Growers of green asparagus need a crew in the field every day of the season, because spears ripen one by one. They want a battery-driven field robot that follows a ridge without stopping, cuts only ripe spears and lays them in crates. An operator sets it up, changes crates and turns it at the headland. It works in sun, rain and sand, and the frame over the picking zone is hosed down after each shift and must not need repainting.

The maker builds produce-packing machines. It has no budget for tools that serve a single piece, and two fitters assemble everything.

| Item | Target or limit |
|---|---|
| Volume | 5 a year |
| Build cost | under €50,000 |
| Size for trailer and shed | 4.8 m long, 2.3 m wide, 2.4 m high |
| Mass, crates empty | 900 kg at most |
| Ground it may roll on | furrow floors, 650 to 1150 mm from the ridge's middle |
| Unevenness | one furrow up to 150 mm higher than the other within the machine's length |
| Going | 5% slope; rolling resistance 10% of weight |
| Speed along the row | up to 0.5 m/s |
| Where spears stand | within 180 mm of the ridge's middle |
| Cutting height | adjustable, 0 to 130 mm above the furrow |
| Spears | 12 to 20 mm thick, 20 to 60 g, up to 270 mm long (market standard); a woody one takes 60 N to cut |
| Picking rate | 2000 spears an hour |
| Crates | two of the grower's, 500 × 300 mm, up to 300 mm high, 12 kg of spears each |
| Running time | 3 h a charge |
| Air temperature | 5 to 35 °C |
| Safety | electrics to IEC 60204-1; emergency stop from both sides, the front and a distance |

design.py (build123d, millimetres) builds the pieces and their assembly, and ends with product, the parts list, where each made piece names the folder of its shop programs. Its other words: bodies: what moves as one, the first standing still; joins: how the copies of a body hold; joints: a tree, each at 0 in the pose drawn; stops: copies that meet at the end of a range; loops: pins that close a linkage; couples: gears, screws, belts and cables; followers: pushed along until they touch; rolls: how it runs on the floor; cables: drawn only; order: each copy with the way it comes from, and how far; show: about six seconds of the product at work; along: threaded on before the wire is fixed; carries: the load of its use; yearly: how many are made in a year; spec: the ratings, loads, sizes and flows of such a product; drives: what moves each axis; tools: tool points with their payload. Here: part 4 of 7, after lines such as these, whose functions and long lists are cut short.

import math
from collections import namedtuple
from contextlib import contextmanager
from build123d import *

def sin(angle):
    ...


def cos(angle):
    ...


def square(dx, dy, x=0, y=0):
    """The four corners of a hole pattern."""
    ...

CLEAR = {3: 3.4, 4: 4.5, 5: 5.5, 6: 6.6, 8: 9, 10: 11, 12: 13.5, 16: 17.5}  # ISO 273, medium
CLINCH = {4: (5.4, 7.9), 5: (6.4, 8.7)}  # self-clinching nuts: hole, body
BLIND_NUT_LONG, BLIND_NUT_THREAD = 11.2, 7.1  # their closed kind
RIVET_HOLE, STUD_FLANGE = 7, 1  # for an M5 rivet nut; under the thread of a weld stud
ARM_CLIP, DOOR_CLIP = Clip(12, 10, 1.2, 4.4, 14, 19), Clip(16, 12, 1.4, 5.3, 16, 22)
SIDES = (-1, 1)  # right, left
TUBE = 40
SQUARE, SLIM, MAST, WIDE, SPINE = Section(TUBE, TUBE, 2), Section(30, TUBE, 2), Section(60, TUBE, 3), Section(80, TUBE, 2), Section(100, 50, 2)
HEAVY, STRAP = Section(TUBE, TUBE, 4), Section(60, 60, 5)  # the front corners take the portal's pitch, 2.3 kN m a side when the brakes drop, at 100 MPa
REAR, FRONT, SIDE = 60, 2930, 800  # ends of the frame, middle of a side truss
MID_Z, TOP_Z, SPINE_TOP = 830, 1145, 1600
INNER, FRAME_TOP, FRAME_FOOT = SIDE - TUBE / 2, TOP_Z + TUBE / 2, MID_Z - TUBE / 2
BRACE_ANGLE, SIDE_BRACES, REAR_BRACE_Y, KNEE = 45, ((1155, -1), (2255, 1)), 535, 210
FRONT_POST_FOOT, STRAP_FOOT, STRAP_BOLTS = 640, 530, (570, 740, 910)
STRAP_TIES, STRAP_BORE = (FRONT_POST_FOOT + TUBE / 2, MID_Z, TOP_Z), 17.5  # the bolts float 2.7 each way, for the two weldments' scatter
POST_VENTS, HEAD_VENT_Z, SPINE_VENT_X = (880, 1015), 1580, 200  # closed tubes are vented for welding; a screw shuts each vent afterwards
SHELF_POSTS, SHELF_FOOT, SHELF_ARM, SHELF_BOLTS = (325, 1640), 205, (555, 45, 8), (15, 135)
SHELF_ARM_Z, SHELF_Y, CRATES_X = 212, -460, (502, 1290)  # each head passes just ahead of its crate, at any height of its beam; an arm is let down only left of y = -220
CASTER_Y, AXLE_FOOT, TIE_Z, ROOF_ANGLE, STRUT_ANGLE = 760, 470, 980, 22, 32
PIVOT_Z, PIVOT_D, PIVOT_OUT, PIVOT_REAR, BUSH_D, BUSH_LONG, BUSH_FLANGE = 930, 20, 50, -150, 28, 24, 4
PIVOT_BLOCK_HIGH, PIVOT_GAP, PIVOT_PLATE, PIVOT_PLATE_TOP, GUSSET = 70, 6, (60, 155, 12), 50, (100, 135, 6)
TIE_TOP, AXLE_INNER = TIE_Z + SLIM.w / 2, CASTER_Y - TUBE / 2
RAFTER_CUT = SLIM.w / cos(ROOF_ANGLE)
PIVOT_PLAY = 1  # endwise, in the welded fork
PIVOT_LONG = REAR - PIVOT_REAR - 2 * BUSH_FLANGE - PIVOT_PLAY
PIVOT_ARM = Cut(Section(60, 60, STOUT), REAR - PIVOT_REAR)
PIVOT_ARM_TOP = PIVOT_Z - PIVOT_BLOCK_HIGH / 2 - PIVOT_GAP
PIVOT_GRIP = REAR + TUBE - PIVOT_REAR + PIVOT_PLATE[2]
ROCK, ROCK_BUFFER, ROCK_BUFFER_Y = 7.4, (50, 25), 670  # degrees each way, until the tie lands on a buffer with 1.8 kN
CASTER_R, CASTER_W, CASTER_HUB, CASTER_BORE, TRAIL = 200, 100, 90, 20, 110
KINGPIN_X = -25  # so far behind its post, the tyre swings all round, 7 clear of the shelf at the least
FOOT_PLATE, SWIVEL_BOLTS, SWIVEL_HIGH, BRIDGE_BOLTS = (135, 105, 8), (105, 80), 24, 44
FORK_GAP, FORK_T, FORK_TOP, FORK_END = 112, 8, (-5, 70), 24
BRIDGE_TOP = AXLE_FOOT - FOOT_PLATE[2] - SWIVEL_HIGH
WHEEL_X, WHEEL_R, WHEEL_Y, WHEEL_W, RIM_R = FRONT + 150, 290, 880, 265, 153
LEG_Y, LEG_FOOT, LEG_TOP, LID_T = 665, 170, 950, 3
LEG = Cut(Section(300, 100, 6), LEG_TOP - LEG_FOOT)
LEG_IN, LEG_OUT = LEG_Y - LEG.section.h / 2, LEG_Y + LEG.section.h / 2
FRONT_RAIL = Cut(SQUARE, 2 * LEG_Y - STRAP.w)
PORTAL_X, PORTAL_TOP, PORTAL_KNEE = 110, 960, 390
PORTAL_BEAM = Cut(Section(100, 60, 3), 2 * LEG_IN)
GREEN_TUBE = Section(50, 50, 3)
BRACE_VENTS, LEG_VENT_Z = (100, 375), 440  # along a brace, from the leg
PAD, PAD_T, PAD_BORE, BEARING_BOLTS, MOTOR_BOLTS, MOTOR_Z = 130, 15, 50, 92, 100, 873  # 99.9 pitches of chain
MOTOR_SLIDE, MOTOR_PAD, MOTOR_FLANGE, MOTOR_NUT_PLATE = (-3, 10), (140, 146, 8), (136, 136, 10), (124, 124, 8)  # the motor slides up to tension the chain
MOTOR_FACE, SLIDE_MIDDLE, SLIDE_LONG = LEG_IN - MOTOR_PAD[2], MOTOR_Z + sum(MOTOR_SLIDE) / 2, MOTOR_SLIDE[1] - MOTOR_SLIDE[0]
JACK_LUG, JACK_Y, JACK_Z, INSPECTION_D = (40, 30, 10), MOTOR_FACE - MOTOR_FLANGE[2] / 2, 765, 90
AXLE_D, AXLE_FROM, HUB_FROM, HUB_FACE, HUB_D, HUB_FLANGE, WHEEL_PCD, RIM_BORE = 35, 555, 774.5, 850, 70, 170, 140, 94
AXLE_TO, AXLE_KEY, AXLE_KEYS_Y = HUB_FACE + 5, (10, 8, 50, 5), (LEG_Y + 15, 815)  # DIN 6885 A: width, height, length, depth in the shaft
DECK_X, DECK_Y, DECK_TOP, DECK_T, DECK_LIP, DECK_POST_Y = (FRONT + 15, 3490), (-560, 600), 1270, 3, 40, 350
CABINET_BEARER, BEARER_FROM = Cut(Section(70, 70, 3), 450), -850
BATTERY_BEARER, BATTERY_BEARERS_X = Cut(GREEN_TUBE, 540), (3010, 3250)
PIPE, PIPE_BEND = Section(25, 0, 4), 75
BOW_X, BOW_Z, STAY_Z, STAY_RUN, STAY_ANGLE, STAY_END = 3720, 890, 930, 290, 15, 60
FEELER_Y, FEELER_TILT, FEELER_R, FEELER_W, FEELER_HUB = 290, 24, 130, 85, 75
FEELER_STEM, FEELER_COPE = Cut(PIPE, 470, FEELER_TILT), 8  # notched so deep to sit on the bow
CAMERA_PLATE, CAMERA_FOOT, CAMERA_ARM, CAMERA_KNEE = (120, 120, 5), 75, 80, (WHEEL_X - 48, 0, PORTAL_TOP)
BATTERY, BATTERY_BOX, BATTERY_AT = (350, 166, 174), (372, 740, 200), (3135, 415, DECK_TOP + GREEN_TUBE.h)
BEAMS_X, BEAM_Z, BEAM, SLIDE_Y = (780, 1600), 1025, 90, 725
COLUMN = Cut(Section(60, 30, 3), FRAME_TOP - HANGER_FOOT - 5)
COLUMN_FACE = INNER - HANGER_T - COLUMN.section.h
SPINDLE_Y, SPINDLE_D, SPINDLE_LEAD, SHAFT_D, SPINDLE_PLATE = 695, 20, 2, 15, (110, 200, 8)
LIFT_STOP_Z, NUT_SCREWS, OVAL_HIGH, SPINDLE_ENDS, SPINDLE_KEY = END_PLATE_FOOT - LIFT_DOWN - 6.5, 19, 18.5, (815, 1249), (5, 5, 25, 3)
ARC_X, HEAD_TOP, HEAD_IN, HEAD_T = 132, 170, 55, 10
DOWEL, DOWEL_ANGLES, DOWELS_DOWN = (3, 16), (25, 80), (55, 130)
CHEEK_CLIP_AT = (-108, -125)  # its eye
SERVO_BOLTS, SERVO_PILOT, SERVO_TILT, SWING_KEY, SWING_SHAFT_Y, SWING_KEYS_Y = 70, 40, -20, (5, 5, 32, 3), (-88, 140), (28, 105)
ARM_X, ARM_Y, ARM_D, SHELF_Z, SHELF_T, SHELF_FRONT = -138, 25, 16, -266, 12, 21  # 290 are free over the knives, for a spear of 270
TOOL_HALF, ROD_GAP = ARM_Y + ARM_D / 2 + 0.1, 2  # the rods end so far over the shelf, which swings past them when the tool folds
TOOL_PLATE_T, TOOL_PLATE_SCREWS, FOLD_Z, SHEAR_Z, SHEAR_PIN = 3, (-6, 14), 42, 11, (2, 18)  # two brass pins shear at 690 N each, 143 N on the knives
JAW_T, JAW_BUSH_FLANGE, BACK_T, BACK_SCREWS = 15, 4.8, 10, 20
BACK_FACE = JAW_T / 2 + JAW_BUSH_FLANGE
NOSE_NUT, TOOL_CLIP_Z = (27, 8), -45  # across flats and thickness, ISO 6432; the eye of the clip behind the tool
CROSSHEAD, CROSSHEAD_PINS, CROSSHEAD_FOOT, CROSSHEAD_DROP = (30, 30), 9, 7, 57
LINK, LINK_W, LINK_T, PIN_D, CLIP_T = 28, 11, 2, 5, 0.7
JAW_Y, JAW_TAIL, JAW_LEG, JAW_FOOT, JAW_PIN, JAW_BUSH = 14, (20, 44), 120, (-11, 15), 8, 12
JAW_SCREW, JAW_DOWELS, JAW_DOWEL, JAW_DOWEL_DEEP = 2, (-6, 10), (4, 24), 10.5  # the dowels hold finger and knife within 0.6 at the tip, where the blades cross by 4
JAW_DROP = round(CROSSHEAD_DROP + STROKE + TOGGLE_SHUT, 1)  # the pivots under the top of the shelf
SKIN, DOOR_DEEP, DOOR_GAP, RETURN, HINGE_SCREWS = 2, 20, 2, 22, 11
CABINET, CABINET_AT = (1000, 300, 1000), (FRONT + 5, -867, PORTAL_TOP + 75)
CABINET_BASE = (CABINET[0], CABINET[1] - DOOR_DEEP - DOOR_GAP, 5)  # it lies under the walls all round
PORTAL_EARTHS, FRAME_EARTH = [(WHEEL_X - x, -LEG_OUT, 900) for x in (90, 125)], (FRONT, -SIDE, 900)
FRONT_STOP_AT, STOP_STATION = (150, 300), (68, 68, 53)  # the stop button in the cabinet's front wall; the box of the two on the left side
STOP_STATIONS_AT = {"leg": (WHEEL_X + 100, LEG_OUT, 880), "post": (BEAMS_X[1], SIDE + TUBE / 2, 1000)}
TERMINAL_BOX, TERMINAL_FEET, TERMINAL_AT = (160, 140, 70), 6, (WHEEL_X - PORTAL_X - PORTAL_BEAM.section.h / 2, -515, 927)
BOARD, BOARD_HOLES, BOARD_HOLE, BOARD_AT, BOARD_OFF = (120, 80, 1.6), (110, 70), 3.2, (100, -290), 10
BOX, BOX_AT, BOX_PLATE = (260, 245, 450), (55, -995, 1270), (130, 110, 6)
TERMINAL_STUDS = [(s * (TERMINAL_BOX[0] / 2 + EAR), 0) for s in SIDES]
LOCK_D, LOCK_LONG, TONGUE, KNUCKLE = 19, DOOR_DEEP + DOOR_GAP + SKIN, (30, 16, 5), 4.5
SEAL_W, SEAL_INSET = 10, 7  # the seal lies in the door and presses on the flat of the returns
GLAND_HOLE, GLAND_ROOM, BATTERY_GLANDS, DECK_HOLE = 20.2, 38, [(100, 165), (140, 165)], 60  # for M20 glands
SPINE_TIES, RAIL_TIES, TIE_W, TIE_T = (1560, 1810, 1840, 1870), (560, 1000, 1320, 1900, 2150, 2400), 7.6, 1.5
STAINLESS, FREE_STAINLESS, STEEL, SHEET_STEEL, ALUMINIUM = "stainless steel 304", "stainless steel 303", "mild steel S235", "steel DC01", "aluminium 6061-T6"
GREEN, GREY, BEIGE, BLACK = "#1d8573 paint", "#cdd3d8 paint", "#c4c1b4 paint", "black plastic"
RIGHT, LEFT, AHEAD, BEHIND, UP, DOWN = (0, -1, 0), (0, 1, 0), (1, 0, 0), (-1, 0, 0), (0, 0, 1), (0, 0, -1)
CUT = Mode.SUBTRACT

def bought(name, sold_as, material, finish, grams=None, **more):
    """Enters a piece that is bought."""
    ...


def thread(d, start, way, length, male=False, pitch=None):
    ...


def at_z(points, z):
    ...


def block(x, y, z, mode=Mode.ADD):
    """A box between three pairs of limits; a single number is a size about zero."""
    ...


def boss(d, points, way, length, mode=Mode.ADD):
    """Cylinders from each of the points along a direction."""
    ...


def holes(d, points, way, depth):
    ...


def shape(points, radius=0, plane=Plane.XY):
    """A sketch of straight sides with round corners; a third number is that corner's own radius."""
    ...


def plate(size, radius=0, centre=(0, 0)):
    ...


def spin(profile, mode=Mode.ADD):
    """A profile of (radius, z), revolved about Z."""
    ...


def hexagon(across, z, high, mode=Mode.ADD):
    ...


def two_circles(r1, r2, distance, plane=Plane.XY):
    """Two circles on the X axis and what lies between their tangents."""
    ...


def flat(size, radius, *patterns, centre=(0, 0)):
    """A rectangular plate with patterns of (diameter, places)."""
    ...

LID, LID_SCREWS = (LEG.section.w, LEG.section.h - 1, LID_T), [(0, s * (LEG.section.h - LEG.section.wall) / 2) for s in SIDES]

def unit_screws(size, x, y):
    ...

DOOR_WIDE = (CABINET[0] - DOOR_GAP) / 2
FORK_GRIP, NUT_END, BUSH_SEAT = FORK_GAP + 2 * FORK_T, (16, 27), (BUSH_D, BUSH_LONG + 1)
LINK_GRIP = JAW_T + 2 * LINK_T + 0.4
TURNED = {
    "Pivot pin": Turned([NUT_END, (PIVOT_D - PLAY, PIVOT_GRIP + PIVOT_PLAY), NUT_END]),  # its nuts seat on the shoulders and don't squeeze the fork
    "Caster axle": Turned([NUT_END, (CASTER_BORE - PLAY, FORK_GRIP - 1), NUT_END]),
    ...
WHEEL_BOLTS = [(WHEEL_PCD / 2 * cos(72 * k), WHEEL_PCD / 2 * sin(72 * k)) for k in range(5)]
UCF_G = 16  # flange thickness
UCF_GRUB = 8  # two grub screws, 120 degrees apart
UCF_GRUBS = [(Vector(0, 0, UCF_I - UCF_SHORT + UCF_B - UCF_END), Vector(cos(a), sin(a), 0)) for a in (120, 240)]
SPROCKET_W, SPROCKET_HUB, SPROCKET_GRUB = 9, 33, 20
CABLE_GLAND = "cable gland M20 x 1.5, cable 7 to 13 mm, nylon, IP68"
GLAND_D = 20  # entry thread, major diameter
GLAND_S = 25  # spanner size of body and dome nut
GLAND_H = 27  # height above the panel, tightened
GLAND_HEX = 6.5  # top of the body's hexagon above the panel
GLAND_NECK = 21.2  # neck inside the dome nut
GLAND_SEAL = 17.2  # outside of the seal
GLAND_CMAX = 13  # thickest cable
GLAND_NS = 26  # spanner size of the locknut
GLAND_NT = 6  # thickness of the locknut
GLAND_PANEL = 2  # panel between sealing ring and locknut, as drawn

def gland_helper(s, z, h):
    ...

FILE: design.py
@bought("Gland dome nut", CABLE_GLAND, "PA6", BLACK, 4.2)
def make_gland_dome_nut():
    low, mouth = GLAND_HEX + 1, GLAND_CMAX / 2 + 0.7
    with BuildPart() as nut:
        add(gland_helper(GLAND_S, low, 0.64 * GLAND_H - low))
        with BuildSketch(Plane.XZ):  # the rounded dome
            with BuildLine():
                Polyline((0, low), (0.48 * GLAND_S, low), (0.48 * GLAND_S, 0.7 * GLAND_H))
                RadiusArc((0.48 * GLAND_S, 0.7 * GLAND_H), (mouth + 0.5, GLAND_H), -0.42 * GLAND_S)
                Polyline((mouth + 0.5, GLAND_H), (0, GLAND_H), (0, low))
            make_face()
        revolve(axis=Axis.Z)
        with BuildSketch(Plane.XZ):  # thread, then the cone that squeezes the seal
            Polygon((0, low - 1), (GLAND_NECK / 2 + 0.05, low - 1), (GLAND_NECK / 2 + 0.05, 0.67 * GLAND_H), (GLAND_SEAL / 2, 0.7 * GLAND_H + 0.1), (mouth, 0.93 * GLAND_H), (mouth, GLAND_H + 1), (0, GLAND_H + 1), align=None)
        revolve(axis=Axis.Z, mode=Mode.SUBTRACT)
    return nut.part


@bought("Gland locknut", CABLE_GLAND, "PA6", BLACK, 2, threads=[thread(GLAND_D, (0, 0, -2), DOWN, 6, pitch=1.5)])
def make_gland_locknut():
    with BuildPart() as nut:
        add(gland_helper(GLAND_NS, GLAND_PANEL, GLAND_NT), rotation=(180, 0, 0))
        Cylinder(GLAND_D / 2 + 0.05, 4 * GLAND_H, mode=Mode.SUBTRACT)
    return nut.part


@bought("Charging socket", "two-pole charging socket 60 V 25 A with fuse and screw cap, M20 x 1.5, IP67", "PA6", BLACK, 45, threads=[thread(GLAND_D, (0, 0, 0), DOWN, 12, True, 1.5)])
def make_charging_socket():
    with BuildPart() as piece:
        spin([(0, -20), (8, -20), (8, -12), (GLAND_D / 2, -12), (GLAND_D / 2, 0), (15, 0), (15, 3), (13, 3), (13, 20, 2), (0, 20)])
    return piece.part


def make_weld_stud(d, length):
    with BuildPart() as piece:
        spin([(0, 0), (d / 2 + 0.75, 0), (d / 2 + 0.75, STUD_FLANGE), (d / 2, STUD_FLANGE), (d / 2, length), (0, length)])
    return piece.part


WELD_STUDS = {"Frame stud": (6, 10), "Earth stud": (6, 10), "Fixing stud": (5, 16)}
for name, (d, length) in WELD_STUDS.items():
    kind, metal, finish = ("copper-plated", "steel", "copper") if name == "Earth stud" else ("stainless", STAINLESS, STAINLESS)
    bought(name, f"weld stud M{d} x {length}, ISO 13918 PT, {kind}", metal, finish, threads=[thread(d, (0, 0, STUD_FLANGE), UP, length - STUD_FLANGE, True)])


@bought("Earth lug", "ring terminal M6 for 4 to 6 mm2", "copper", "zinc steel")
def make_earth_lug():
    with BuildPart() as piece:
        extrude(two_circles(6, 3, 16), 1)
        holes(6.2, [(0, 0, 0)], UP, 1)
    return piece.part


@bought("Deck grommet", "open rubber grommet, hole 60, bore 50, panel 3", "rubber EPDM", "black rubber")
def make_deck_grommet():
    r = DECK_HOLE / 2
    with BuildPart() as piece:
        spin([(r - 5, 3, 2), (r + 4, 3, 2), (r + 4, 0), (r, 0), (r, -DECK_T), (r + 4, -DECK_T), (r + 4, -DECK_T - 3, 2), (r - 5, -DECK_T - 3, 2)])
    return piece.part


@bought("Inspection plug", "closed rubber grommet, hole 90, panel 6", "rubber NBR", "black rubber")
def make_inspection_plug():
    r, wall = INSPECTION_D / 2, LEG.section.wall
    with BuildPart() as piece:
        spin([(0, 3), (r + 4, 3, 2), (r + 4, 0), (r, 0), (r, -wall), (r + 3, -wall), (r - 1, -wall - 4), (r - 4, -wall - 4), (r - 4, 0), (0, 0)])
    return piece.part


def cable_tie(outline):
    """A tie drawn tight round a tube and its cables."""
    inside = shape(outline, 3, Plane.YZ)
    extrude(offset(inside, TIE_T, mode=Mode.PRIVATE), TIE_W / 2, both=True)
    extrude(inside, TIE_W / 2, both=True, mode=CUT)


@bought("Spine tie", "weatherproof cable tie 7.6 x 450, black nylon", "PA6", BLACK, flexible=True)
def make_spine_tie():
    w, h = SPINE.h / 2, SPINE.w / 2
    with BuildPart() as piece:
        cable_tie([(-w, -h), (w, -h), (w, h + 13), (-w, h + 13)])
    return piece.part


@bought("Rail tie", "weatherproof cable tie 7.6 x 280, black nylon", "PA6", BLACK, flexible=True)
def make_rail_tie():
    w = TUBE / 2
    with BuildPart() as piece:
        cable_tie([(-w - 11, -w), (w, -w), (w, w + 13), (-w - 11, w + 13)])
    return piece.part


@bought("Lead tie", "weatherproof cable tie 7.6 x 200, black nylon", "PA6", BLACK, flexible=True)
def make_lead_tie():
    w = TUBE / 2
    with BuildPart() as piece:
        cable_tie([(-w - 7, -w), (w, -w), (w, w), (-w - 7, w)])
    return piece.part


@bought("Bundle tie", "cable tie 7.6 x 150, white nylon", "PA6", "white plastic", flexible=True)
def make_bundle_tie():
    with BuildPart() as piece:
        cable_tie([(-12, -7), (12, -7), (12, 7), (-12, 7)])
    return piece.part


def door_seal(wide, high):
    """A soft profile, squeezed from 28 to 20."""
    deep = DOOR_DEEP + DOOR_GAP - SKIN
    plate((wide - 2 * SEAL_INSET, high - 2 * SEAL_INSET, deep), 3)
    block(wide - 2 * (SEAL_INSET + SEAL_W), high - 2 * (SEAL_INSET + SEAL_W), (0, deep), CUT)


@bought("Cabinet seal", "self-adhesive hollow EPDM foam profile 10 x 28, 40 N a metre, 2.9 m", "foam", "black rubber")
def make_cabinet_seal():
    with BuildPart() as piece:
        door_seal(DOOR_WIDE, CABINET[2])
    return piece.part


@bought("Console seal", "self-adhesive hollow EPDM foam profile 10 x 28, 40 N a metre, 1.3 m", "foam", "black rubber")
def make_console_seal():
    with BuildPart() as piece:
        door_seal(BOX[0], BOX[2])
    return piece.part


@bought("Lock nut", "lock nut M19 x 1 for a quarter-turn lock", "steel", "zinc steel", threads=[thread(LOCK_D, (0, 0, 0), UP, 5, pitch=1)])
def make_lock_nut():
    with BuildPart() as piece:
        hexagon(LOCK_D + 5, 0, 5)
        holes(LOCK_D, [(0, 0, 0)], UP, 5)
    return piece.part


KEY_LOCK, HANDLE_LOCK = (f"quarter-turn cam lock 19 x 24 with {works} and friction seal" for works in ("double-bit insert", "lever handle"))
KEY_BLADE, KEY_AT = (2, 8), 55  # the key stands in the lever's upper end
BARREL_THREAD, SPINDLE_THREAD = [thread(LOCK_D, (0, 0, 0), DOWN, 18, True, 1)], [thread(4, (0, 0, 0.2 - LOCK_LONG - TONGUE[2]), UP, 12)]


def lock_housing(size):
    plate(size, 5)
    boss(LOCK_D, [(0, 0, 0)], DOWN, LOCK_LONG - 0.1)
    holes(12.1, [(0, 0, 0)], DOWN, LOCK_LONG)
    holes(15.1, [(0, 0, -0.05)], UP, size[2] + 1)


def lock_spindle(high):
    boss(15, [(0, 0, 0)], UP, high)
    boss(12, [(0, 0, 0)], DOWN, LOCK_LONG)
    block(8, 8, (0.2 - LOCK_LONG - TONGUE[2], 0))
    holes(4, [(0, 0, -LOCK_LONG - TONGUE[2])], UP, 12.2)


@bought("Door lock", KEY_LOCK, "zinc", "#26282b paint", threads=BARREL_THREAD)
def make_door_lock():
    with BuildPart() as piece:
        lock_housing((26, 42, 7))
    return piece.part


@bought("Door lock insert", KEY_LOCK, "zinc", "chrome", threads=SPINDLE_THREAD)
def make_door_lock_insert():
    with BuildPart() as piece:
        lock_spindle(2)
        boss(5, [(0, 0, 0)], UP, 7)
        block(3, 11, (0, 6))
    return piece.part


@bought("Door handle", HANDLE_LOCK, "zinc", "#26282b paint", threads=BARREL_THREAD)
def make_door_handle():
    with BuildPart() as piece:
        lock_housing((30, 160, 6))
    return piece.part


@bought("Door handle lever", HANDLE_LOCK, "zinc", "#26282b paint", threads=SPINDLE_THREAD)
def make_door_handle_lever():
    with BuildPart() as piece:
        lock_spindle(14)
        extrude(shape([(-9, -70), (9, -70), (9, 70), (-9, 70)], 6, Plane.XY.offset(12)), 8)
        block(KEY_BLADE[0], (KEY_AT - KEY_BLADE[1] / 2, KEY_AT + KEY_BLADE[1] / 2), (13, 20), CUT)  # keyway
    return piece.part


@bought("Door key", HANDLE_LOCK, "brass", "chrome")
def make_door_key():
    thick, wide = KEY_BLADE
    half = [(wide / 2, 13, 0), (wide / 2, 34, 0), (13, 40), (13, 62)]
    with BuildPart() as piece:
        extrude(shape([(KEY_AT + s * u, *rest) for s in SIDES for u, *rest in half[::s]], 5, Plane.YZ), thick / 2, both=True)
        holes(5, [(-thick / 2, KEY_AT, 55)], AHEAD, thick)
    return piece.part


DOOR_HINGE = "cabinet hinge 50 x 36 x 2, stainless, 180 degrees, 2 screws a leaf"


def hinge_leaf(side, knuckles):
    flat((13.8, 50, 2), 0, (CLEAR[4], [(side * HINGE_SCREWS, s * 15) for s in SIDES]), centre=(side * 11.1, 0))
    for low, high in knuckles:
        boss(8, [(0, low, KNUCKLE)], LEFT, high - low)
        block((0, side * 5), (low, high), (0, 2))


@bought("Hinge frame leaf", DOOR_HINGE, STAINLESS, STAINLESS)
def make_hinge_frame_leaf():
    with BuildPart() as piece:
        hinge_leaf(1, [(-25, -12), (12, 25)])
        boss(4, [(0, -25, KNUCKLE)], LEFT, 50)
    return piece.part


@bought("Hinge door leaf", DOOR_HINGE, STAINLESS, STAINLESS)
def make_hinge_door_leaf():
    with BuildPart() as piece:
        hinge_leaf(-1, [(-11.9, 11.9)])
        holes(4.1, [(0, -25, KNUCKLE)], LEFT, 50)
    return piece.part


STANDOFF_M = 3  # both threads, major diameter
STANDOFF_PITCH = 0.5  # thread pitch
STANDOFF_L = 10  # length of the hexagon, the height that it gives
STANDOFF_STUD = 6  # stud length
STANDOFF_AF = 5.5  # width across flats
STANDOFF_DEPTH = 6  # female thread depth


@bought("Board standoff", "male-female hexagon standoff M3 x 10 + 6, 5.5 across flats, brass", "brass", "brass", 2.23, threads=[thread(3, (0, 0, -0.75), DOWN, 5.25, True), thread(3, (0, 0, BOARD_OFF), DOWN, 6)])
def make_board_standoff():
    up, down = (Align.CENTER, Align.CENTER, Align.MIN), (Align.CENTER, Align.CENTER, Align.MAX)
    with BuildPart() as standoff:
        Cylinder(0.59 * STANDOFF_AF, STANDOFF_L, align=up)
        chamfer(standoff.edges().filter_by(GeomType.CIRCLE), 0.08 * STANDOFF_AF)  # turned ends, which cut the hexagon's corners
        with BuildSketch():
            RegularPolygon(STANDOFF_AF / 2, 6, major_radius=False, rotation=30)
        extrude(amount=STANDOFF_L, mode=Mode.INTERSECT)
        with Locations((0, 0, STANDOFF_L)):
            Cylinder(STANDOFF_M / 2, STANDOFF_DEPTH, align=down, mode=Mode.SUBTRACT)  # female thread, at its major diameter
        Cylinder(STANDOFF_M / 2 - 0.65 * STANDOFF_PITCH, 1.5 * STANDOFF_PITCH, align=down)  # undercut
        with Locations((0, 0, -1.5 * STANDOFF_PITCH)):
            Cylinder(STANDOFF_M / 2, STANDOFF_STUD - 1.5 * STANDOFF_PITCH, align=down)  # stud
        chamfer(standoff.edges().group_by(Axis.Z)[0], 0.6 * STANDOFF_PITCH)
    return standoff.part


# ---- Standard parts

CAP_HEAD = {3: (5.5, 2.5), 4: (7, 3), 5: (8.5, 4), 6: (10, 5), 8: (13, 6), 10: (16, 8)}  # ISO 4762: head, key
BUTTON_HEAD = {4: (7.6, 2.2, 2.5), 5: (9.5, 2.75, 3), 6: (10.5, 3.3, 4)}  # ISO 7380: head, height, key
HEX_HEAD = {8: (13, 5.3), 10: (16, 6.4), 12: (18, 7.5)}  # ISO 4017: across flats, height
LOCK_NUT = {5: (8, 4.7, 6.2), 6: (10, 5.2, 7), 8: (13, 6.8, 9.2), 10: (16, 8.4, 11.4), 12: (18, 10.8, 14.4), 16: (24, 14.8, 19)}  # ISO 7040: across flats, thread, height
STANDARD = {"Screw": "ISO4762", "Button screw": "ISO7380", "Bolt": "ISO4017", "Set screw": "ISO4026"}


def shank(d, length):
    return [(0, -length), (0.4 * d, -length), (d / 2, 0.1 * d - length), (d / 2, 0)]


def make_screw(d, length):
    head, key = CAP_HEAD[d]
    with BuildPart() as piece:
        spin([*shank(d, length), (head / 2, 0), (head / 2, 0.9 * d), (0.45 * head, d), (0, d)])
        hexagon(key, 0.45 * d, d, CUT)
    return piece.part


def make_button_screw(d, length):
    head, high, key = BUTTON_HEAD[d]
    with BuildPart() as piece:
        spin([*shank(d, length), (head / 2, 0), (head / 2, 0.15 * high), (0.42 * head, 0.6 * high), (0.25 * head, high), (0, high)])
        hexagon(key, 0.35 * high, high, CUT)
    return piece.part


def make_bolt(d, length):
    with BuildPart() as piece:
        spin([*shank(d, length), (0, 0)])
        hexagon(HEX_HEAD[d][0], 0, HEX_HEAD[d][1])
    return piece.part


def make_set_screw(d, length):
    with BuildPart() as piece:
        spin([*shank(d, length), (0, 0)])
        hexagon(d / 2, -0.45 * d, d, CUT)
    return piece.part


def make_nut(d):
    across, metal, high = LOCK_NUT[d]
    with BuildPart() as piece:
        hexagon(across, 0, metal)
        boss(0.92 * across, [(0, 0, 0)], UP, high)
        holes(d, [(0, 0, 0)], UP, high)
    return piece.part


def make_clinch_nut(d):
    hole, body = CLINCH[d]
    with BuildPart() as piece:
        spin([(d / 2, -0.9), (hole / 2, -0.9), (hole / 2, 0), (body / 2, 0), (body / 2, 2), (d / 2, 2)])
    return piece.part


def make_blind_nut(d):
    hole, body = CLINCH[d]
    barrel, bore = d / 2 + 0.6, BLIND_NUT_THREAD + 1.5
    with BuildPart() as piece:
        spin([(d / 2, -0.9), (hole / 2, -0.9), (hole / 2, 0), (body / 2, 0), (body / 2, 3), (barrel, 3), (barrel, BLIND_NUT_LONG), (0, BLIND_NUT_LONG), (0, bore), (d / 2, bore)])
    return piece.part


for d in CLINCH:
    bought(f"Blind nut M{d}", f"closed-end self-clinching nut M{d}, stainless, for sealed enclosures", STAINLESS, STAINLESS, threads=[thread(d, (0, 0, 0), UP, BLIND_NUT_THREAD)])

RIVET_NUT_D = 5  # thread
RIVET_NUT_BODY = 6.9  # body diameter
RIVET_NUT_HEAD = 10  # head diameter
RIVET_NUT_HT = 1  # head thickness
RIVET_NUT_L = 13  # whole length before setting
RIVET_NUT_TL = 5.5  # threaded length, at the far end
RIVET_NUT_NECK = 5.6  # bore of the thin-walled neck


@bought("Rivet nut", "blind rivet nut M5, flat head, sheet 0.5-3, steel", "zinc steel", "zinc steel", 1.96, threads=[thread(5, (0, 0, -6.5), DOWN, 5.5)])
def make_rivet_nut():
    with BuildPart() as nut:
        Cylinder(RIVET_NUT_HEAD / 2, RIVET_NUT_HT, align=(Align.CENTER, Align.CENTER, Align.MIN))
        Cylinder(RIVET_NUT_BODY / 2, RIVET_NUT_L - RIVET_NUT_HT, align=(Align.CENTER, Align.CENTER, Align.MAX))
        chamfer(nut.faces().sort_by(Axis.Z)[0].edges(), 0.4)
        with Locations((0, 0, (RIVET_NUT_HT - RIVET_NUT_L) / 2 - 0.3)):
            with PolarLocations(RIVET_NUT_BODY / 2, 24):  # straight knurl
                Box(0.3, 0.06 * RIVET_NUT_BODY, RIVET_NUT_L - RIVET_NUT_HT - 0.6, mode=Mode.SUBTRACT)
        Cylinder(RIVET_NUT_D / 2, 3 * RIVET_NUT_L, mode=Mode.SUBTRACT)
        with Locations((0, 0, RIVET_NUT_HT - RIVET_NUT_L + RIVET_NUT_TL)):  # the neck that folds
            Cylinder(RIVET_NUT_NECK / 2, RIVET_NUT_L, align=(Align.CENTER, Align.CENTER, Align.MIN), mode=Mode.SUBTRACT)
    return nut.part


def make_washer(bore, outside, thick):
    with BuildPart() as piece:
        spin([(bore / 2, 0), (outside / 2, 0), (outside / 2, thick), (bore / 2, thick)])
    return piece.part


def make_key(size):
    wide, high, long, _ = size
    with BuildPart() as key:
        with BuildSketch():
            SlotOverall(long, wide)
        extrude(amount=high)
        chamfer(key.faces().sort_by(Axis.Z)[0].edges() + key.faces().sort_by(Axis.Z)[-1].edges(), 0.5 if wide > 8 else 0.3)
    return key.part


def make_dowel(d, length):
    with BuildPart() as piece:
        boss(d, [(0, 0, 0)], UP, length)
        chamfer(piece.edges().filter_by(GeomType.CIRCLE), 0.1 * d)
    return piece.part


for name, size, metal in (("Track dowel", DOWEL, STAINLESS), ("Jaw dowel", JAW_DOWEL, STAINLESS), ("Shear pin", SHEAR_PIN, "brass")):
    bought(name, "ISO2338 {}x{}".format(*size), metal, metal)


def make_clip(size):
    """A nylon P-clip, shut: the leads run along Y over the origin, the screw stands at +X."""
    d, wide, thick, hole, reach, end = size
    r, bend, upper = (d + thick) / 2, 1 + thick / 2, 1.5 * thick + 0.2
    fall = math.degrees(math.asin((d / 2 + thick - upper - bend) / (r + bend)))
    knee = (r + bend) * cos(fall)
    with BuildPart() as band:
        with BuildLine(Plane.XZ) as path:
            Line((end, thick / 2), (0, thick / 2))
            CenterArc((0, d / 2 + thick), r, -90, -270 - fall)
            CenterArc((knee, upper + bend), bend, 180 - fall, 90 + fall)
            Line((knee, upper), (end, upper))
        with BuildSketch(Plane(origin=(end, 0, thick / 2), x_dir=LEFT, z_dir=BEHIND)):
            Rectangle(wide, thick)
        sweep(path=path.line)
        holes(hole, [(reach, 0, 0)], UP, 3 * thick)
        fillet(band.edges().filter_by(Axis.Z).group_by(Axis.X)[-1], 0.4 * wide)
    return band.part


bought("Arm clip", "nylon P-clip 12 mm, 10 wide, M4, black", "PA6", BLACK)
bought("Door clip", "nylon P-clip 16 mm, 12 wide, M5, black", "PA6", BLACK)


@bought("Pin clip", "DIN6799 4", "stainless spring steel 301", STAINLESS)
def make_pin_clip():
    with BuildPart() as piece:
        spin([(2, 0), (4.5, 0), (4.5, CLIP_T), (2, CLIP_T)])
        block((0, 5), 3.3, (0, CLIP_T), CUT)
    return piece.part


@bought("Jaw pivot", "shoulder screw 8 x 20, M6, stainless", STAINLESS, STAINLESS, threads=[thread(6, (0, 0, -20), DOWN, 9.5, True)])
def make_jaw_pivot():
    with BuildPart() as piece:
        spin([(0, -29.5), (3, -29.5), (3, -20), (JAW_PIN / 2 - 0.01, -20), (JAW_PIN / 2 - 0.01, 0), (6.5, 0), (6.5, 5.5), (0, 5.5)])
        hexagon(4, 2.5, 3, CUT)
    return piece.part


for d in CLINCH:
    bought(f"Clinch nut M{d}", f"CLINCH M{d}", STAINLESS, STAINLESS)
for d in LOCK_NUT:
    bought(f"Nut M{d}", f"ISO7040 M{d}", STAINLESS, STAINLESS)
WASHER = {4: (4.3, 9, 0.8), 5: (5.3, 10, 1), 6: (6.4, 12, 1.6), 8: (8.4, 16, 1.6), 12: (13, 24, 2.5), 16: (17, 30, 3)}  # ISO 7089: bore, outside, thickness
LARGE_WASHER = {4: (4.3, 12, 1), 6: (6.4, 18, 1.6), 8: (8.4, 24, 2), 10: (10.5, 30, 2.5)}  # ISO 7093
THICK_WASHER = {8: (8.4, 21, 4), 12: (13, 30, 6)}  # DIN 7349, over wide holes
for d in WASHER:
    bought(f"Washer M{d}", f"ISO7089 M{d}", STAINLESS, STAINLESS)
for name, d in (("Tongue", 4), ("Spindle", 6), ("Floor", 8), ("Sprocket", 10)):
    bought(name + " washer", "large washer ISO7093 M{}, {} x {} x {}".format(d, *LARGE_WASHER[d]), STAINLESS, STAINLESS)
for name, d in (("Spacer", 8), ("Strap", 12)):
    bought(name + " washer", "thick washer DIN7349 M{}, {} x {} x {}".format(d, *THICK_WASHER[d]), STAINLESS, STAINLESS)
for name, key in (("Axle key", AXLE_KEY), ("Spindle key", SPINDLE_KEY), ("Swing key", SWING_KEY)):
    bought(name, "parallel key DIN6885 A {} x {} x {}, steel C45".format(*key), "steel C45", "bright steel")


# ---- Putting it together: each copy is placed in the order of assembly

PLACES, BODIES, ORDER = {}, {"frame": []}, []
JOINS, JOINTS, STOPS, LOOPS, COUPLES, FOLLOWERS, DRIVES, TOOLS, WHEELS = [], [], [], [], [], [], [], [], []
frames, bodies, benches = [Location()], ["frame"], [ORDER]


def at(point, z=UP, x=None):
    return Plane(origin=point, x_dir=x or (LEFT if abs(z[0]) == 1 else AHEAD), z_dir=z).location


def slope(point, heading, angle=0):
    """The place of a tube that starts at a point and rises at an angle from a level heading."""
    along, across = Vector(heading) * cos(angle) + Vector(UP) * sin(angle), Vector(UP) * cos(angle) - Vector(heading) * sin(angle)
    return Plane(origin=point, x_dir=along, z_dir=along.cross(across)).location


def spot(*point):
    return [round(v, 4) for v in (frames[-1] * Pos(*point)).position]


def way(direction):
    return [round(v, 6) for v in (frames[-1] * Pos(*direction)).position - frames[-1].position]


def back(direction):
    return tuple(-v for v in direction)


def end_for(side):
    """Turns what is drawn for the left side round to the right."""
    return Rot(0, 0, 90 - 90 * side)


@contextmanager
def within(place=Location(), body=None):
    frames.append(frames[-1] * place)
    bodies.append(body or bodies[-1])
    yield
    frames.pop(), bodies.pop()


@contextmanager
def built_aside(name, come=None, travel=0, **how):
    benches.append([])
    yield
    steps = benches.pop()
    benches[-1] += [{"group": name, "steps": steps}]
    step(["@" + name], come, travel, **how)


def step(copies, come=None, travel=0, **how):
    benches[-1].append({"put": copies, **({"from": way(come), "travel": travel} if come else {}), **how})


def place(piece, where, body=None):
    PLACES.setdefault(piece, []).append(frames[-1] * where)
    copy = f"{piece}-{len(PLACES[piece])}"
    BODIES.setdefault(body or bodies[-1], []).append(copy)
    return copy


def put(piece, where, come=None, travel=60, body=None, weld=(), join=None, **how):
    copy = place(piece, where, body)
    step([copy], come, travel, **how)
    JOINS.extend([copy, other, "weld"] for other in weld)
    if join:
        JOINS.append([copy, *join])
    return copy


def moves(*legs):
    """A way out in several straight moves."""
    return {"path": [way(leg) for leg in legs]}


def put_unit(parts, come=None, travel=60, **how):
    copies = [place(*part) for part in parts]
    step(copies, come, travel, **how)
    return copies


def fasten(kind, d, length, points, out, body=None, aside=None):
    """Screws of one size, by the points under their heads and the way their heads face; aside: the way out of a closed room.

    A screw without a lock nut gets medium threadlocker, which also seals those that go through an enclosure's skin."""
    name = f"{kind} M{d}x{length}"
    bought(name, f"{STANDARD[kind]} M{d}x{length}", STAINLESS, STAINLESS)
    copies = [place(name, at(p, out), body) for p in points]
    if aside:
        step(copies, **moves(tuple(Vector(out) * 100), aside))
    else:
        step(copies, out, length + 5)
    return copies


def washed(washer, kind, d, length, points, out, body=None, series=LARGE_WASHER):
    """Screws on large or thick washers, by the points under the washers."""
    put_unit([(washer, at(p, out), body) for p in points], out, 10)
    return fasten(kind, d, length, [Vector(p) + Vector(out) * series[d][2] for p in points], out, body)


def nutted(d, points, out, *further):
    """A washer and a lock nut on each of the studs that stand out at the points; further: the rest of their way out."""
    how = moves(tuple(Vector(out) * 20), *further)
    put_unit([(f"Washer M{d}", at(p, out)) for p in points], **how)
    put_unit([(f"Nut M{d}", at(Vector(p) + Vector(out) * WASHER[d][2], out)) for p in points], **how)


def joint(name, kind, moves, point, axis, on=None, **more):
    JOINTS.append({"name": name, "type": kind, "on": on or bodies[-1], "moves": moves, "at": spot(*point), "axis": way(axis), **more})
    return name


def at_y(points, y):
    return [(x, y, z) for x, z in points]


def name_of(side):
    return "left" if side > 0 else "right"


def earth_stud(metal, point, out, piece="Earth stud"):
    """Masked when the metal is coated."""
    with within(at(point, out, UP)):
        put(piece, Location(), UP, 10, weld=[metal])
        put("Earth lug", Pos(0, 0, 1), UP, 15)
        put("Nut M6", Pos(0, 0, 2), UP, 15)


def fixing_studs(metal, where, points):
    with within(where):
        for p in points:
            put("Fixing stud", Pos(*p), UP, 20, weld=[metal])


def on_studs(name, where, points, thick, *more, travel=20):
    """A unit or clip on weld studs; thick: its foot."""
    with within(where * Pos(0, 0, STUD_FLANGE)):
        put_unit([(name, Location()), *more], UP, travel)
        nutted(5, at_z(points, thick), UP, (0, 0, travel))


def rivet_nuts(tube, points, out):
    nuts = put_unit([("Rivet nut", at(p, out)) for p in points], out, 20)
    JOINS.extend([nut, tube, "crimp"] for nut in nuts)


def shut_vents(points, out, thin=None):
    """Screws in a tube's vents; thin: the tube, if its wall needs rivet nuts."""
    if thin:
        rivet_nuts(thin, points, out)
    fasten("Button screw", 5, 16 if thin else 8, [Vector(p) + Vector(out) * RIVET_NUT_HT * bool(thin) for p in points], out)


TERMINAL_PLACE, STATION_STUDS = at(TERMINAL_AT, BEHIND), unit_screws(STOP_STATION, 0, 0)
STATION_PLACES = {name: at(STOP_STATIONS_AT[name], LEFT, toward_gland) for name, toward_gland in (("leg", BEHIND), ("post", AHEAD))}


def portal():
    """The green carrier: two legs, two beams, the deck and the feeler bow, MIG welded."""
    legs, beams, braces, leg_front = {}, {}, [], WHEEL_X + LEG.section.w / 2
    with within(Pos(WHEEL_X, 0, 0)):
        for s in SIDES:
            with within(end_for(s)):
                legs[s] = put(f"{name_of(s).title()} leg", at((0, LEG_Y, LEG_FOOT), RIGHT, UP), LEFT if s > 0 else None)
                put("Nut strip", at((s * (LEG.section.wall - LEG.section.w / 2), LEG_Y, STRAP_BOLTS[1]), (s, 0, 0), UP), UP, 420, weld=[legs[s]])
                put("Bearing pad", at((0, LEG_OUT, WHEEL_R), LEFT), LEFT, weld=[legs[s]])
                put("Bearing pad", at((0, LEG_IN, WHEEL_R), RIGHT), RIGHT, weld=[legs[s]])
                put("Motor pad", at((0, LEG_IN, SLIDE_MIDDLE), RIGHT), RIGHT, weld=[legs[s]])
                put("Jack lug", Pos(0, JACK_Y, JACK_Z), RIGHT, weld=[legs[s]])
                put("Leg cap", Pos(0, LEG_Y, LEG_TOP), UP, weld=[legs[s]])
        beam_foot = PORTAL_TOP - PORTAL_BEAM.section.w
        for k in SIDES:
            beams[k] = put("Portal beam", slope((k * PORTAL_X, -LEG_IN, PORTAL_TOP - PORTAL_BEAM.section.w / 2), LEFT), UP, 120, weld=legs.values())
            for s in SIDES:
                where = slope((k * PORTAL_X, s * LEG_IN, beam_foot - PORTAL_KNEE), (0, -s, 0), BRACE_ANGLE)
                brace = put(f"{name_of(s).title()} portal brace", where, (k, 0, 0), 100, weld=[legs[s], beams[k]])
                braces.append((brace, [spot(*(where * Pos(u, 0, s * GREEN_TUBE.h / 2)).position) for u in BRACE_VENTS]))
        bearers = [put("Cabinet bearer", slope((k * PORTAL_X, BEARER_FROM, PORTAL_TOP + CABINET_BEARER.section.w / 2), LEFT), UP, weld=[beams[k]]) for k in SIDES]
        posts = [put("Deck post", slope((PORTAL_X, s * DECK_POST_Y, PORTAL_TOP), AHEAD, 90), UP, weld=[beams[1]]) for s in SIDES]
    put("Camera plate", Pos(*CAMERA_KNEE), UP, 120, weld=[beams[-1]])
    for p in PORTAL_EARTHS:
        earth_stud(legs[-1], p, RIGHT)
    fixing_studs(legs[1], STATION_PLACES["leg"], STATION_STUDS)
    fixing_studs(beams[-1], TERMINAL_PLACE, TERMINAL_STUDS)
    base = put("Cabinet base", at((*CABINET_AT[:2], CABINET_AT[2] - CABINET_BASE[2])), UP, weld=bearers)
    put("Cabinet stay", at((leg_front, -LEG_Y, STAY_Z), RIGHT), RIGHT, 300, weld=[legs[-1], base])
    bow = put("Feeler bow", at((leg_front, 0, BOW_Z)), AHEAD, weld=legs.values())
    for s in SIDES:
        with within(feeler_frame(s)):
            stem = put("Feeler stem", Location(), AHEAD, weld=[bow])
            put("Feeler stub", at((FEELER_STEM.length - 25, 0, 0), AHEAD), AHEAD, weld=[stem])
    deck = put("Deck", Location(), UP, 100, weld=[beams[-1], *posts])
    bearers = [put("Battery bearer", slope((x, DECK_Y[1] - BATTERY_BEARER.length, DECK_TOP + GREEN_TUBE.h / 2), LEFT), UP, weld=[deck]) for x in BATTERY_BEARERS_X]
    tray = put("Battery tray", at(BATTERY_AT), UP, weld=bearers)
    for brace, vents in braces:
        shut_vents(vents, BEHIND, brace)
    shut_vents([(FRONT, s * LEG_Y, LEG_VENT_Z) for s in SIDES], BEHIND)
    return deck, tray


def feeler_frame(side):
    return slope((BOW_X, side * FEELER_Y, BOW_Z - PIPE.w / 2 + FEELER_COPE), (0, side, 0), FEELER_TILT - 90)


def main_frame():
    """Two side trusses, the rear and front cross frames and the spine, TIG welded."""
    rear, front, posts, fronts, side_rails, vents = REAR + TUBE / 2, FRONT - TUBE / 2, {}, {}, {}, []
    mast = put("Rear mast", slope((rear, 0, FRAME_FOOT), LEFT, 90))
    put("Pivot sleeve", at((REAR, 0, PIVOT_Z), AHEAD), AHEAD, weld=[mast])  # its seams are dressed flush, for the bush and the washer
    for s in SIDES:
        out = (0, s, 0)
        rails = [put(name, slope((rear, s * MAST.w / 2, z), out), out, weld=[mast]) for name, z in (("Lower rear rail", MID_Z), ("Rear rail", TOP_Z))]
        put("Buffer stub", at((REAR, s * ROCK_BUFFER_Y, MID_Z), UP, BEHIND), BEHIND, weld=rails[:1])
        put("Truss brace", slope((rear, s * REAR_BRACE_Y, MID_Z + TUBE / 2), back(out), BRACE_ANGLE), BEHIND, weld=rails)
        posts[s] = put("Rear post" if s > 0 else "Console post", slope((rear, s * SIDE, FRAME_FOOT), LEFT, 90), out, weld=rails)
        rails = side_rails[s] = [put("Side rail", slope((REAR + TUBE, s * SIDE, z), AHEAD), out, weld=[posts[s]]) for z in (MID_Z, TOP_Z)]
        fronts[s] = put("Front post", slope((front, s * SIDE, FRONT_POST_FOOT), LEFT, 90), AHEAD, weld=rails)
        for x, k in SIDE_BRACES:
            put("Truss brace", slope((x, s * SIDE, MID_Z + TUBE / 2), (k, 0, 0), BRACE_ANGLE), out, weld=rails)
        for x in BEAMS_X:
            post = put("Hanger post", slope((x, s * SIDE, MID_Z + TUBE / 2), AHEAD, 90), out, weld=rails)
            vents.append(([(x - WIDE.w / 2, s * SIDE, z) for z in POST_VENTS], BEHIND, post))
            if s > 0 and x == STOP_STATIONS_AT["post"][0]:
                fixing_studs(post, STATION_PLACES["post"], STATION_STUDS)
            with within(Pos(x, 0, 0) * end_for(s)):
                hanger = put("Hanger", at((0, INNER, 0), RIGHT), RIGHT, weld=rails)
                column = put("Lift column", slope((0, COLUMN_FACE + COLUMN.section.h / 2, FRAME_TOP - COLUMN.length), AHEAD, 90), RIGHT, weld=[hanger])
                put("Stop strip", at((0, COLUMN_FACE + COLUMN.section.wall, LIFT_STOP_Z), LEFT, UP), DOWN, 160, weld=[column])
                put("Spindle plate", at((0, SPINDLE_Y, FRAME_TOP)), UP, weld=[rails[1], column])
        if s < 0:
            for x in SHELF_POSTS:
                post = put("Shelf post", slope((x, -SIDE - TUBE, SHELF_FOOT), LEFT, 90), RIGHT, weld=rails)
                vents.append(([(x, -SIDE - 1.5 * TUBE, TOP_Z)], RIGHT, post))
                for z in SHELF_BOLTS:
                    put("Post sleeve", at((x - TUBE / 2, -SIDE - TUBE, SHELF_ARM_Z + z), AHEAD), AHEAD, weld=[post])
    straps = []
    for s in SIDES:
        ties = [put("Strap tie", slope((front, s * INNER, z), (0, -s, 0)), AHEAD, weld=[fronts[s]]) for z in STRAP_TIES]
        straps.append(put("Leg strap", slope((FRONT - STRAP.h / 2, s * LEG_Y, STRAP_FOOT), LEFT, 90), AHEAD, 80, weld=ties))
        for z in STRAP_BOLTS:
            put("Strap sleeve", at((FRONT - STRAP.h, s * LEG_Y, z), AHEAD), AHEAD, 80, weld=straps[-1:])
    _, rail = (put("Front rail", slope((front, -FRONT_RAIL.length / 2, z), LEFT), AHEAD, weld=straps) for z in (MID_Z, TOP_Z))
    earth_stud(fronts[-1], FRAME_EARTH, AHEAD, "Frame stud")
    front_mast = put("Front mast", slope((front, 0, FRAME_TOP), LEFT, 90), UP, weld=[rail])
    spine = put("Spine", slope((REAR + TUBE, 0, SPINE_TOP - SPINE.w / 2), AHEAD), UP, 120, weld=[mast, front_mast])
    put("Knee brace", slope((REAR + TUBE, 0, SPINE_TOP - SPINE.w - KNEE), AHEAD, BRACE_ANGLE), RIGHT, weld=[mast, spine])
    arm = put("Pivot arm", slope((PIVOT_REAR, 0, PIVOT_ARM_TOP - PIVOT_ARM.section.w / 2), AHEAD), BEHIND, weld=[mast])
    put("Pivot plate", at((PIVOT_REAR - PIVOT_PLATE[2], 0, PIVOT_Z), AHEAD), BEHIND, weld=[arm])
    put("Console plate", at((*BOX_AT[:2], BOX_AT[2] - BOX_PLATE[2])), UP, weld=[posts[-1]])
    for vent in (*vents, ([(SPINE_VENT_X, -SPINE.h / 2, HEAD_VENT_Z)], RIGHT, spine), ([(REAR, 0, HEAD_VENT_Z)], BEHIND)):
        shut_vents(*vent)
    return spine, side_rails

def pinned(pin, point, axis, grip):
    """A pin through a grip, with a washer and a lock nut at each end."""
    shoulder = (grip - TURNED[pin].steps[1][1]) / 2
    with within(at(point, axis)):
        put(pin, Pos(0, 0, shoulder - NUT_END[1]), DOWN, grip + 40)
        for z, out in ((min(0, shoulder), DOWN), (grip - min(0, shoulder), UP)):
            put("Washer M16", at((0, 0, z), out), out, 35)
            put("Nut M16", at((0, 0, z + 3 * out[2]), out), out, 30)


def pendulum_axle():
    """The rear truss rocks on a pin, so that all four wheels stay on the soil."""
    tube_from, buffers = PIVOT_REAR + BUSH_FLANGE + PIVOT_PLAY / 2, {}
    for s in SIDES:
        with within(Pos(0, s * ROCK_BUFFER_Y, MID_Z + MAST.h / 2)):
            put("Nut M10", at((0, 0, -MAST.wall), DOWN), BEHIND, 50)
            buffers[s] = put("Axle buffer", Location(), UP, 25)
    with within(body="rear axle"), built_aside("rear axle", **moves((0, 0, 100), (-300, 0, 0))):
        tie = put("Axle tie", slope((0, -AXLE_INNER, TIE_Z), LEFT))
        hub = put("Pivot block", slope((0, 0, PIVOT_Z - PIVOT_BLOCK_HIGH / 2), LEFT, 90), DOWN, weld=[tie])
        king = put("King post", slope((0, 0, TIE_TOP), LEFT, 90), UP, weld=[tie])
        pivot = put("Pivot tube", at((tube_from, 0, PIVOT_Z), AHEAD), BEHIND, 120, weld=[hub])
        put("Pivot gusset", at((-TUBE / 2, GUSSET[2] / 2, PIVOT_Z + PIVOT_OUT / 2), RIGHT), BEHIND, 160, weld=[pivot, king])
        for s in SIDES:
            inward = (0, -s, 0)
            post = put("Axle post", slope((0, s * CASTER_Y, AXLE_FOOT), LEFT, 90), back(inward), weld=[tie])
            put("Axle rafter", slope((0, s * AXLE_INNER, TIE_TOP + RAFTER_CUT / 2), inward, ROOF_ANGLE), BEHIND, weld=[post, king])
            put("Axle strut", slope((0, s * AXLE_INNER, AXLE_FOOT + 28), inward, STRUT_ANGLE), BEHIND, weld=[post, hub])
            put("Foot plate", at((KINGPIN_X, s * CASTER_Y, AXLE_FOOT - FOOT_PLATE[2])), DOWN, weld=[post])
        put("Pivot bush", at((tube_from - BUSH_FLANGE, 0, PIVOT_Z), AHEAD), BEHIND, 40, join=(pivot, "press"))
        put("Pivot bush", at((tube_from + PIVOT_LONG + BUSH_FLANGE, 0, PIVOT_Z), BEHIND), AHEAD, 40, join=(pivot, "press"))
    pinned("Pivot pin", (PIVOT_REAR - PIVOT_PLATE[2], 0, PIVOT_Z), AHEAD, PIVOT_GRIP)
    joint("pendulum", "hinge", "rear axle", (0, 0, PIVOT_Z), AHEAD, range=[-ROCK, ROCK], holds_by="load")
    STOPS.extend({"joint": "pendulum", "at": s * ROCK, "between": [tie, buffers[-s]]} for s in SIDES)


def caster(side):
    fork, wheel = f"{name_of(side)} caster", f"{name_of(side)} caster wheel"
    with within(Pos(KINGPIN_X, side * CASTER_Y, 0), fork), built_aside(fork, DOWN, 40):
        bridge = put("Fork bridge", at((0, 0, BRIDGE_TOP - FORK_T)))
        for s in SIDES:
            put("Fork leg", at((-TRAIL, s * (FORK_GAP + FORK_T) / 2 + FORK_T / 2, CASTER_R), RIGHT), (0, s, 0), weld=[bridge])
        put_unit([("Swivel top", at((0, 0, BRIDGE_TOP)), "rear axle"), ("Swivel ring", at((0, 0, BRIDGE_TOP)))], UP)
        fasten("Bolt", 8, 20, at_z(square(BRIDGE_BOLTS, BRIDGE_BOLTS), BRIDGE_TOP - FORK_T), DOWN)
        _, tyre = put_unit([(n, at((-TRAIL, 0, CASTER_R), (0, side, 0)), wheel) for n in ("Caster rim", "Caster tyre")], BEHIND, 300)
        for s in SIDES:
            put("Caster spacer", at((-TRAIL, s * (CASTER_HUB / 2 + 0.1), CASTER_R), (0, s, 0)), BEHIND, 50)
        pinned("Caster axle", (-TRAIL, -side * FORK_GRIP / 2, CASTER_R), (0, side, 0), FORK_GRIP)
        joint(fork, "hinge", fork, (0, 0, BRIDGE_TOP), UP, "rear axle")
        WHEELS.append([joint(wheel, "hinge", wheel, (-TRAIL, 0, CASTER_R), LEFT), tyre])
    fasten("Screw", 8, 16, at_z(square(*SWIVEL_BOLTS, KINGPIN_X, side * CASTER_Y), AXLE_FOOT), UP, "rear axle")


def traction(side):
    """Gearmotor, chain and axle in one leg: 50:1 and 3:1"""
    wheel, motor = f"{name_of(side)} wheel", f"{name_of(side)} motor"

    def bearing(y, out, aside=None):
        where = at((0, y, WHEEL_R), out, AHEAD)
        put_unit([("Axle bearing", where), ("Axle bearing outer ring", where), ("Axle bearing inner ring", where, wheel)], out, 140)
        fasten("Bolt", 12, 30, at_y(square(BEARING_BOLTS, BEARING_BOLTS, 0, WHEEL_R), y + out[1] * UCF_G), out, aside=aside)

    with within(Pos(WHEEL_X, 0, 0) * end_for(side)):
        put("Motor nut plate", at((0, LEG_IN + LEG.section.wall, MOTOR_Z), LEFT), DOWN, 800)
        bearing(LEG_IN - PAD_T, RIGHT, (500, 0, 0))
        large = put("Axle sprocket", at((0, LEG_Y, WHEEL_R), LEFT), DOWN, 240, wheel)
        with built_aside(wheel + " axle", LEFT, 200):
            put("Drive axle", at((0, AXLE_FROM, WHEEL_R), LEFT), body=wheel)
            put("Axle key", at((AXLE_D / 2 - AXLE_KEY[3], AXLE_KEYS_Y[0], WHEEL_R), AHEAD), AHEAD, 15, wheel)
        bearing(LEG_OUT + PAD_T, LEFT)
        for y, out in ((LEG_IN - PAD_T, RIGHT), (LEG_OUT + PAD_T, LEFT)):
            with within(at((0, y, WHEEL_R), out, AHEAD), wheel):
                for point, radial in UCF_GRUBS:
                    fasten("Set screw", UCF_GRUB, 6, [point + radial * (AXLE_D / 2 + 6)], tuple(radial))
        fasten("Set screw", 8, 12, [(0, LEG_Y + SPROCKET_GRUB, WHEEL_R - AXLE_D / 2 - 12)], DOWN, wheel)
        where = at((0, MOTOR_FACE, MOTOR_Z), RIGHT)
        unit = put_unit([("Traction motor", where), ("Traction shaft", where, motor)], **moves((0, -90, 0), (0, 0, -200), (0, -240, 0), (0, 0, -200), (900, 0, 0)))
        fasten("Screw", 8, 35, at_y(square(MOTOR_BOLTS, MOTOR_BOLTS, 0, MOTOR_Z), MOTOR_FACE - MOTOR_FLANGE[2]), RIGHT, aside=(0, -300, 0))
        small = put("Motor sprocket", at((0, LEG_Y, MOTOR_Z), RIGHT), LEFT, 120, motor)
        washed("Sprocket washer", "Bolt", 10, 20, [(0, LEG_Y + SPROCKET_W / 2, MOTOR_Z)], LEFT, motor)
        roller_chain = put("Drive chain", at((0, LEG_Y, WHEEL_R), LEFT, UP), in_place="threaded")
        put("Jack nut", at((0, JACK_Y, JACK_Z), DOWN), DOWN, 20)
        fasten("Screw", 8, 55, [(0, JACK_Y, MOTOR_Z - MOTOR_FLANGE[1] / 2 - 55)], DOWN)  # it jacks the motor up, and bears the chain's pull
        put("Inspection plug", at((0, LEG_OUT, SLIDE_MIDDLE), LEFT), LEFT, 20, join=(f"{name_of(side).title()} leg-1", "snap"))
        with within(at((0, LEG_Y, LEG_FOOT), DOWN)):
            put("Leg lid", Location(), UP, 30)
            fasten("Screw", 3, 10, at_z(LID_SCREWS, LID_T), UP)
        put("Axle key", at((AXLE_D / 2 - AXLE_KEY[3], AXLE_KEYS_Y[1], WHEEL_R), AHEAD), AHEAD, 15, wheel)
        put("Wheel hub", at((0, HUB_FROM, WHEEL_R), LEFT), LEFT, 100, wheel)
    with within(at((WHEEL_X, side * WHEEL_Y, WHEEL_R), (0, side, 0), (side, 0, 0)), wheel):
        end = HUB_FACE + 6 - WHEEL_Y
        put("Axle washer", Pos(0, 0, end), UP, 20)
        fasten("Bolt", 12, 25, [(0, 0, end + 6)], UP)
        _, tyre = put_unit([("Drive rim", Location()), ("Drive tyre", Rot(90 + 90 * side, 0, 0))], UP, 180)
        fasten("Bolt", 12, 20, at_z(WHEEL_BOLTS, HUB_FACE + 5 - WHEEL_Y), UP)
    WHEELS.append([joint(wheel, "hinge", wheel, (WHEEL_X, side * LEG_Y, WHEEL_R), LEFT), tyre])
    joint(motor, "hinge", motor, (WHEEL_X, side * LEG_Y, MOTOR_Z), LEFT)
    COUPLES.append({"follows": motor, "drive": wheel, "between": [small, large], "belt": roller_chain})
    DRIVES.append({"joint": wheel, "by": unit, "rated": 200, "peak": 400, "speed": 120, "brake": True})  # 1.6 N m x 150 x 0.85; 0.6 m/s


def feeler(side):
    """A free wheel on a fixed stem, which runs clear of the bed. It neither steers nor gives a signal: the camera does."""
    wheel, seat = f"{name_of(side)} feeler", FEELER_STEM.length + 20
    with within(feeler_frame(side) * at((seat, 0, 0), AHEAD)):
        put_unit([(n, Pos(0, 0, FEELER_HUB / 2 + 0.25), wheel) for n in ("Feeler rim", "Feeler tyre")], UP, 100)
        put("Feeler washer", Pos(0, 0, FEELER_HUB + 0.5), UP, 20)
        fasten("Bolt", 10, 20, [(0, 0, FEELER_HUB + 4.5)], UP)
        joint(wheel, "hinge", wheel, (0, 0, FEELER_HUB / 2), UP)


def toggle():
    """The open tool: how far each jaw stands open, and where its tail pin is from its pivot."""
    pin = Vector(CROSSHEAD_PINS - JAW_Y, JAW_DROP - CROSSHEAD_DROP)
    tail = Vector(*JAW_TAIL)
    lean = math.atan2(pin.X, pin.Y) + math.acos((tail.length**2 + pin.length**2 - LINK**2) / (2 * tail.length * pin.length))
    return math.degrees(math.atan2(tail.X, tail.Y) - lean), (tail.length * math.sin(lean), tail.length * math.cos(lean))


TOOL_CLIP, CHEEK_CLIP = at((-BACK_FACE - BACK_T, 0, TOOL_CLIP_Z), BEHIND, UP), at((CHEEK_CLIP_AT[0], HEAD_IN + HEAD_T, CHEEK_CLIP_AT[1]), LEFT, UP)


def arm_clip(where):
    with within(where):
        put("Arm clip", Location(), UP, 15)
        washed("Washer M4", "Screw", 4, 12, [(ARM_CLIP.reach, 0, 2 * ARM_CLIP.thick + 0.2)], UP, series=WASHER)


def arm_rod(n, side):
    """The tool hangs on each rod by a pivot and a brass shear pin. On a snag the pins break at 43 N m and the tool folds back, before rollers or rods suffer"""
    out, outside = (0, side, 0), TOOL_HALF + TOOL_PLATE_T
    with built_aside(f"{name_of(side)} rod {n}", out, 20):
        side_plate = put("Tool plate", at((0, outside if side > 0 else -TOOL_HALF, 0), RIGHT))
        put("Arm rod", Pos(0, side * ARM_Y, ROD_GAP), back(out), 20)
        put("Link pin", at((0, side * (outside + 1.5), FOLD_Z), back(out)), out, 30)
        put("Pin clip", at((0, side * (outside - LINK_GRIP - 0.025), FOLD_Z), back(out)), BEHIND, 10)
        put("Shear pin", at((0, side * outside, SHEAR_Z), back(out)), out, 25, join=(side_plate, "press"))
    fasten("Screw", 6, 16, [(x, side * outside, -SHELF_T / 2) for x in TOOL_PLATE_SCREWS], out)
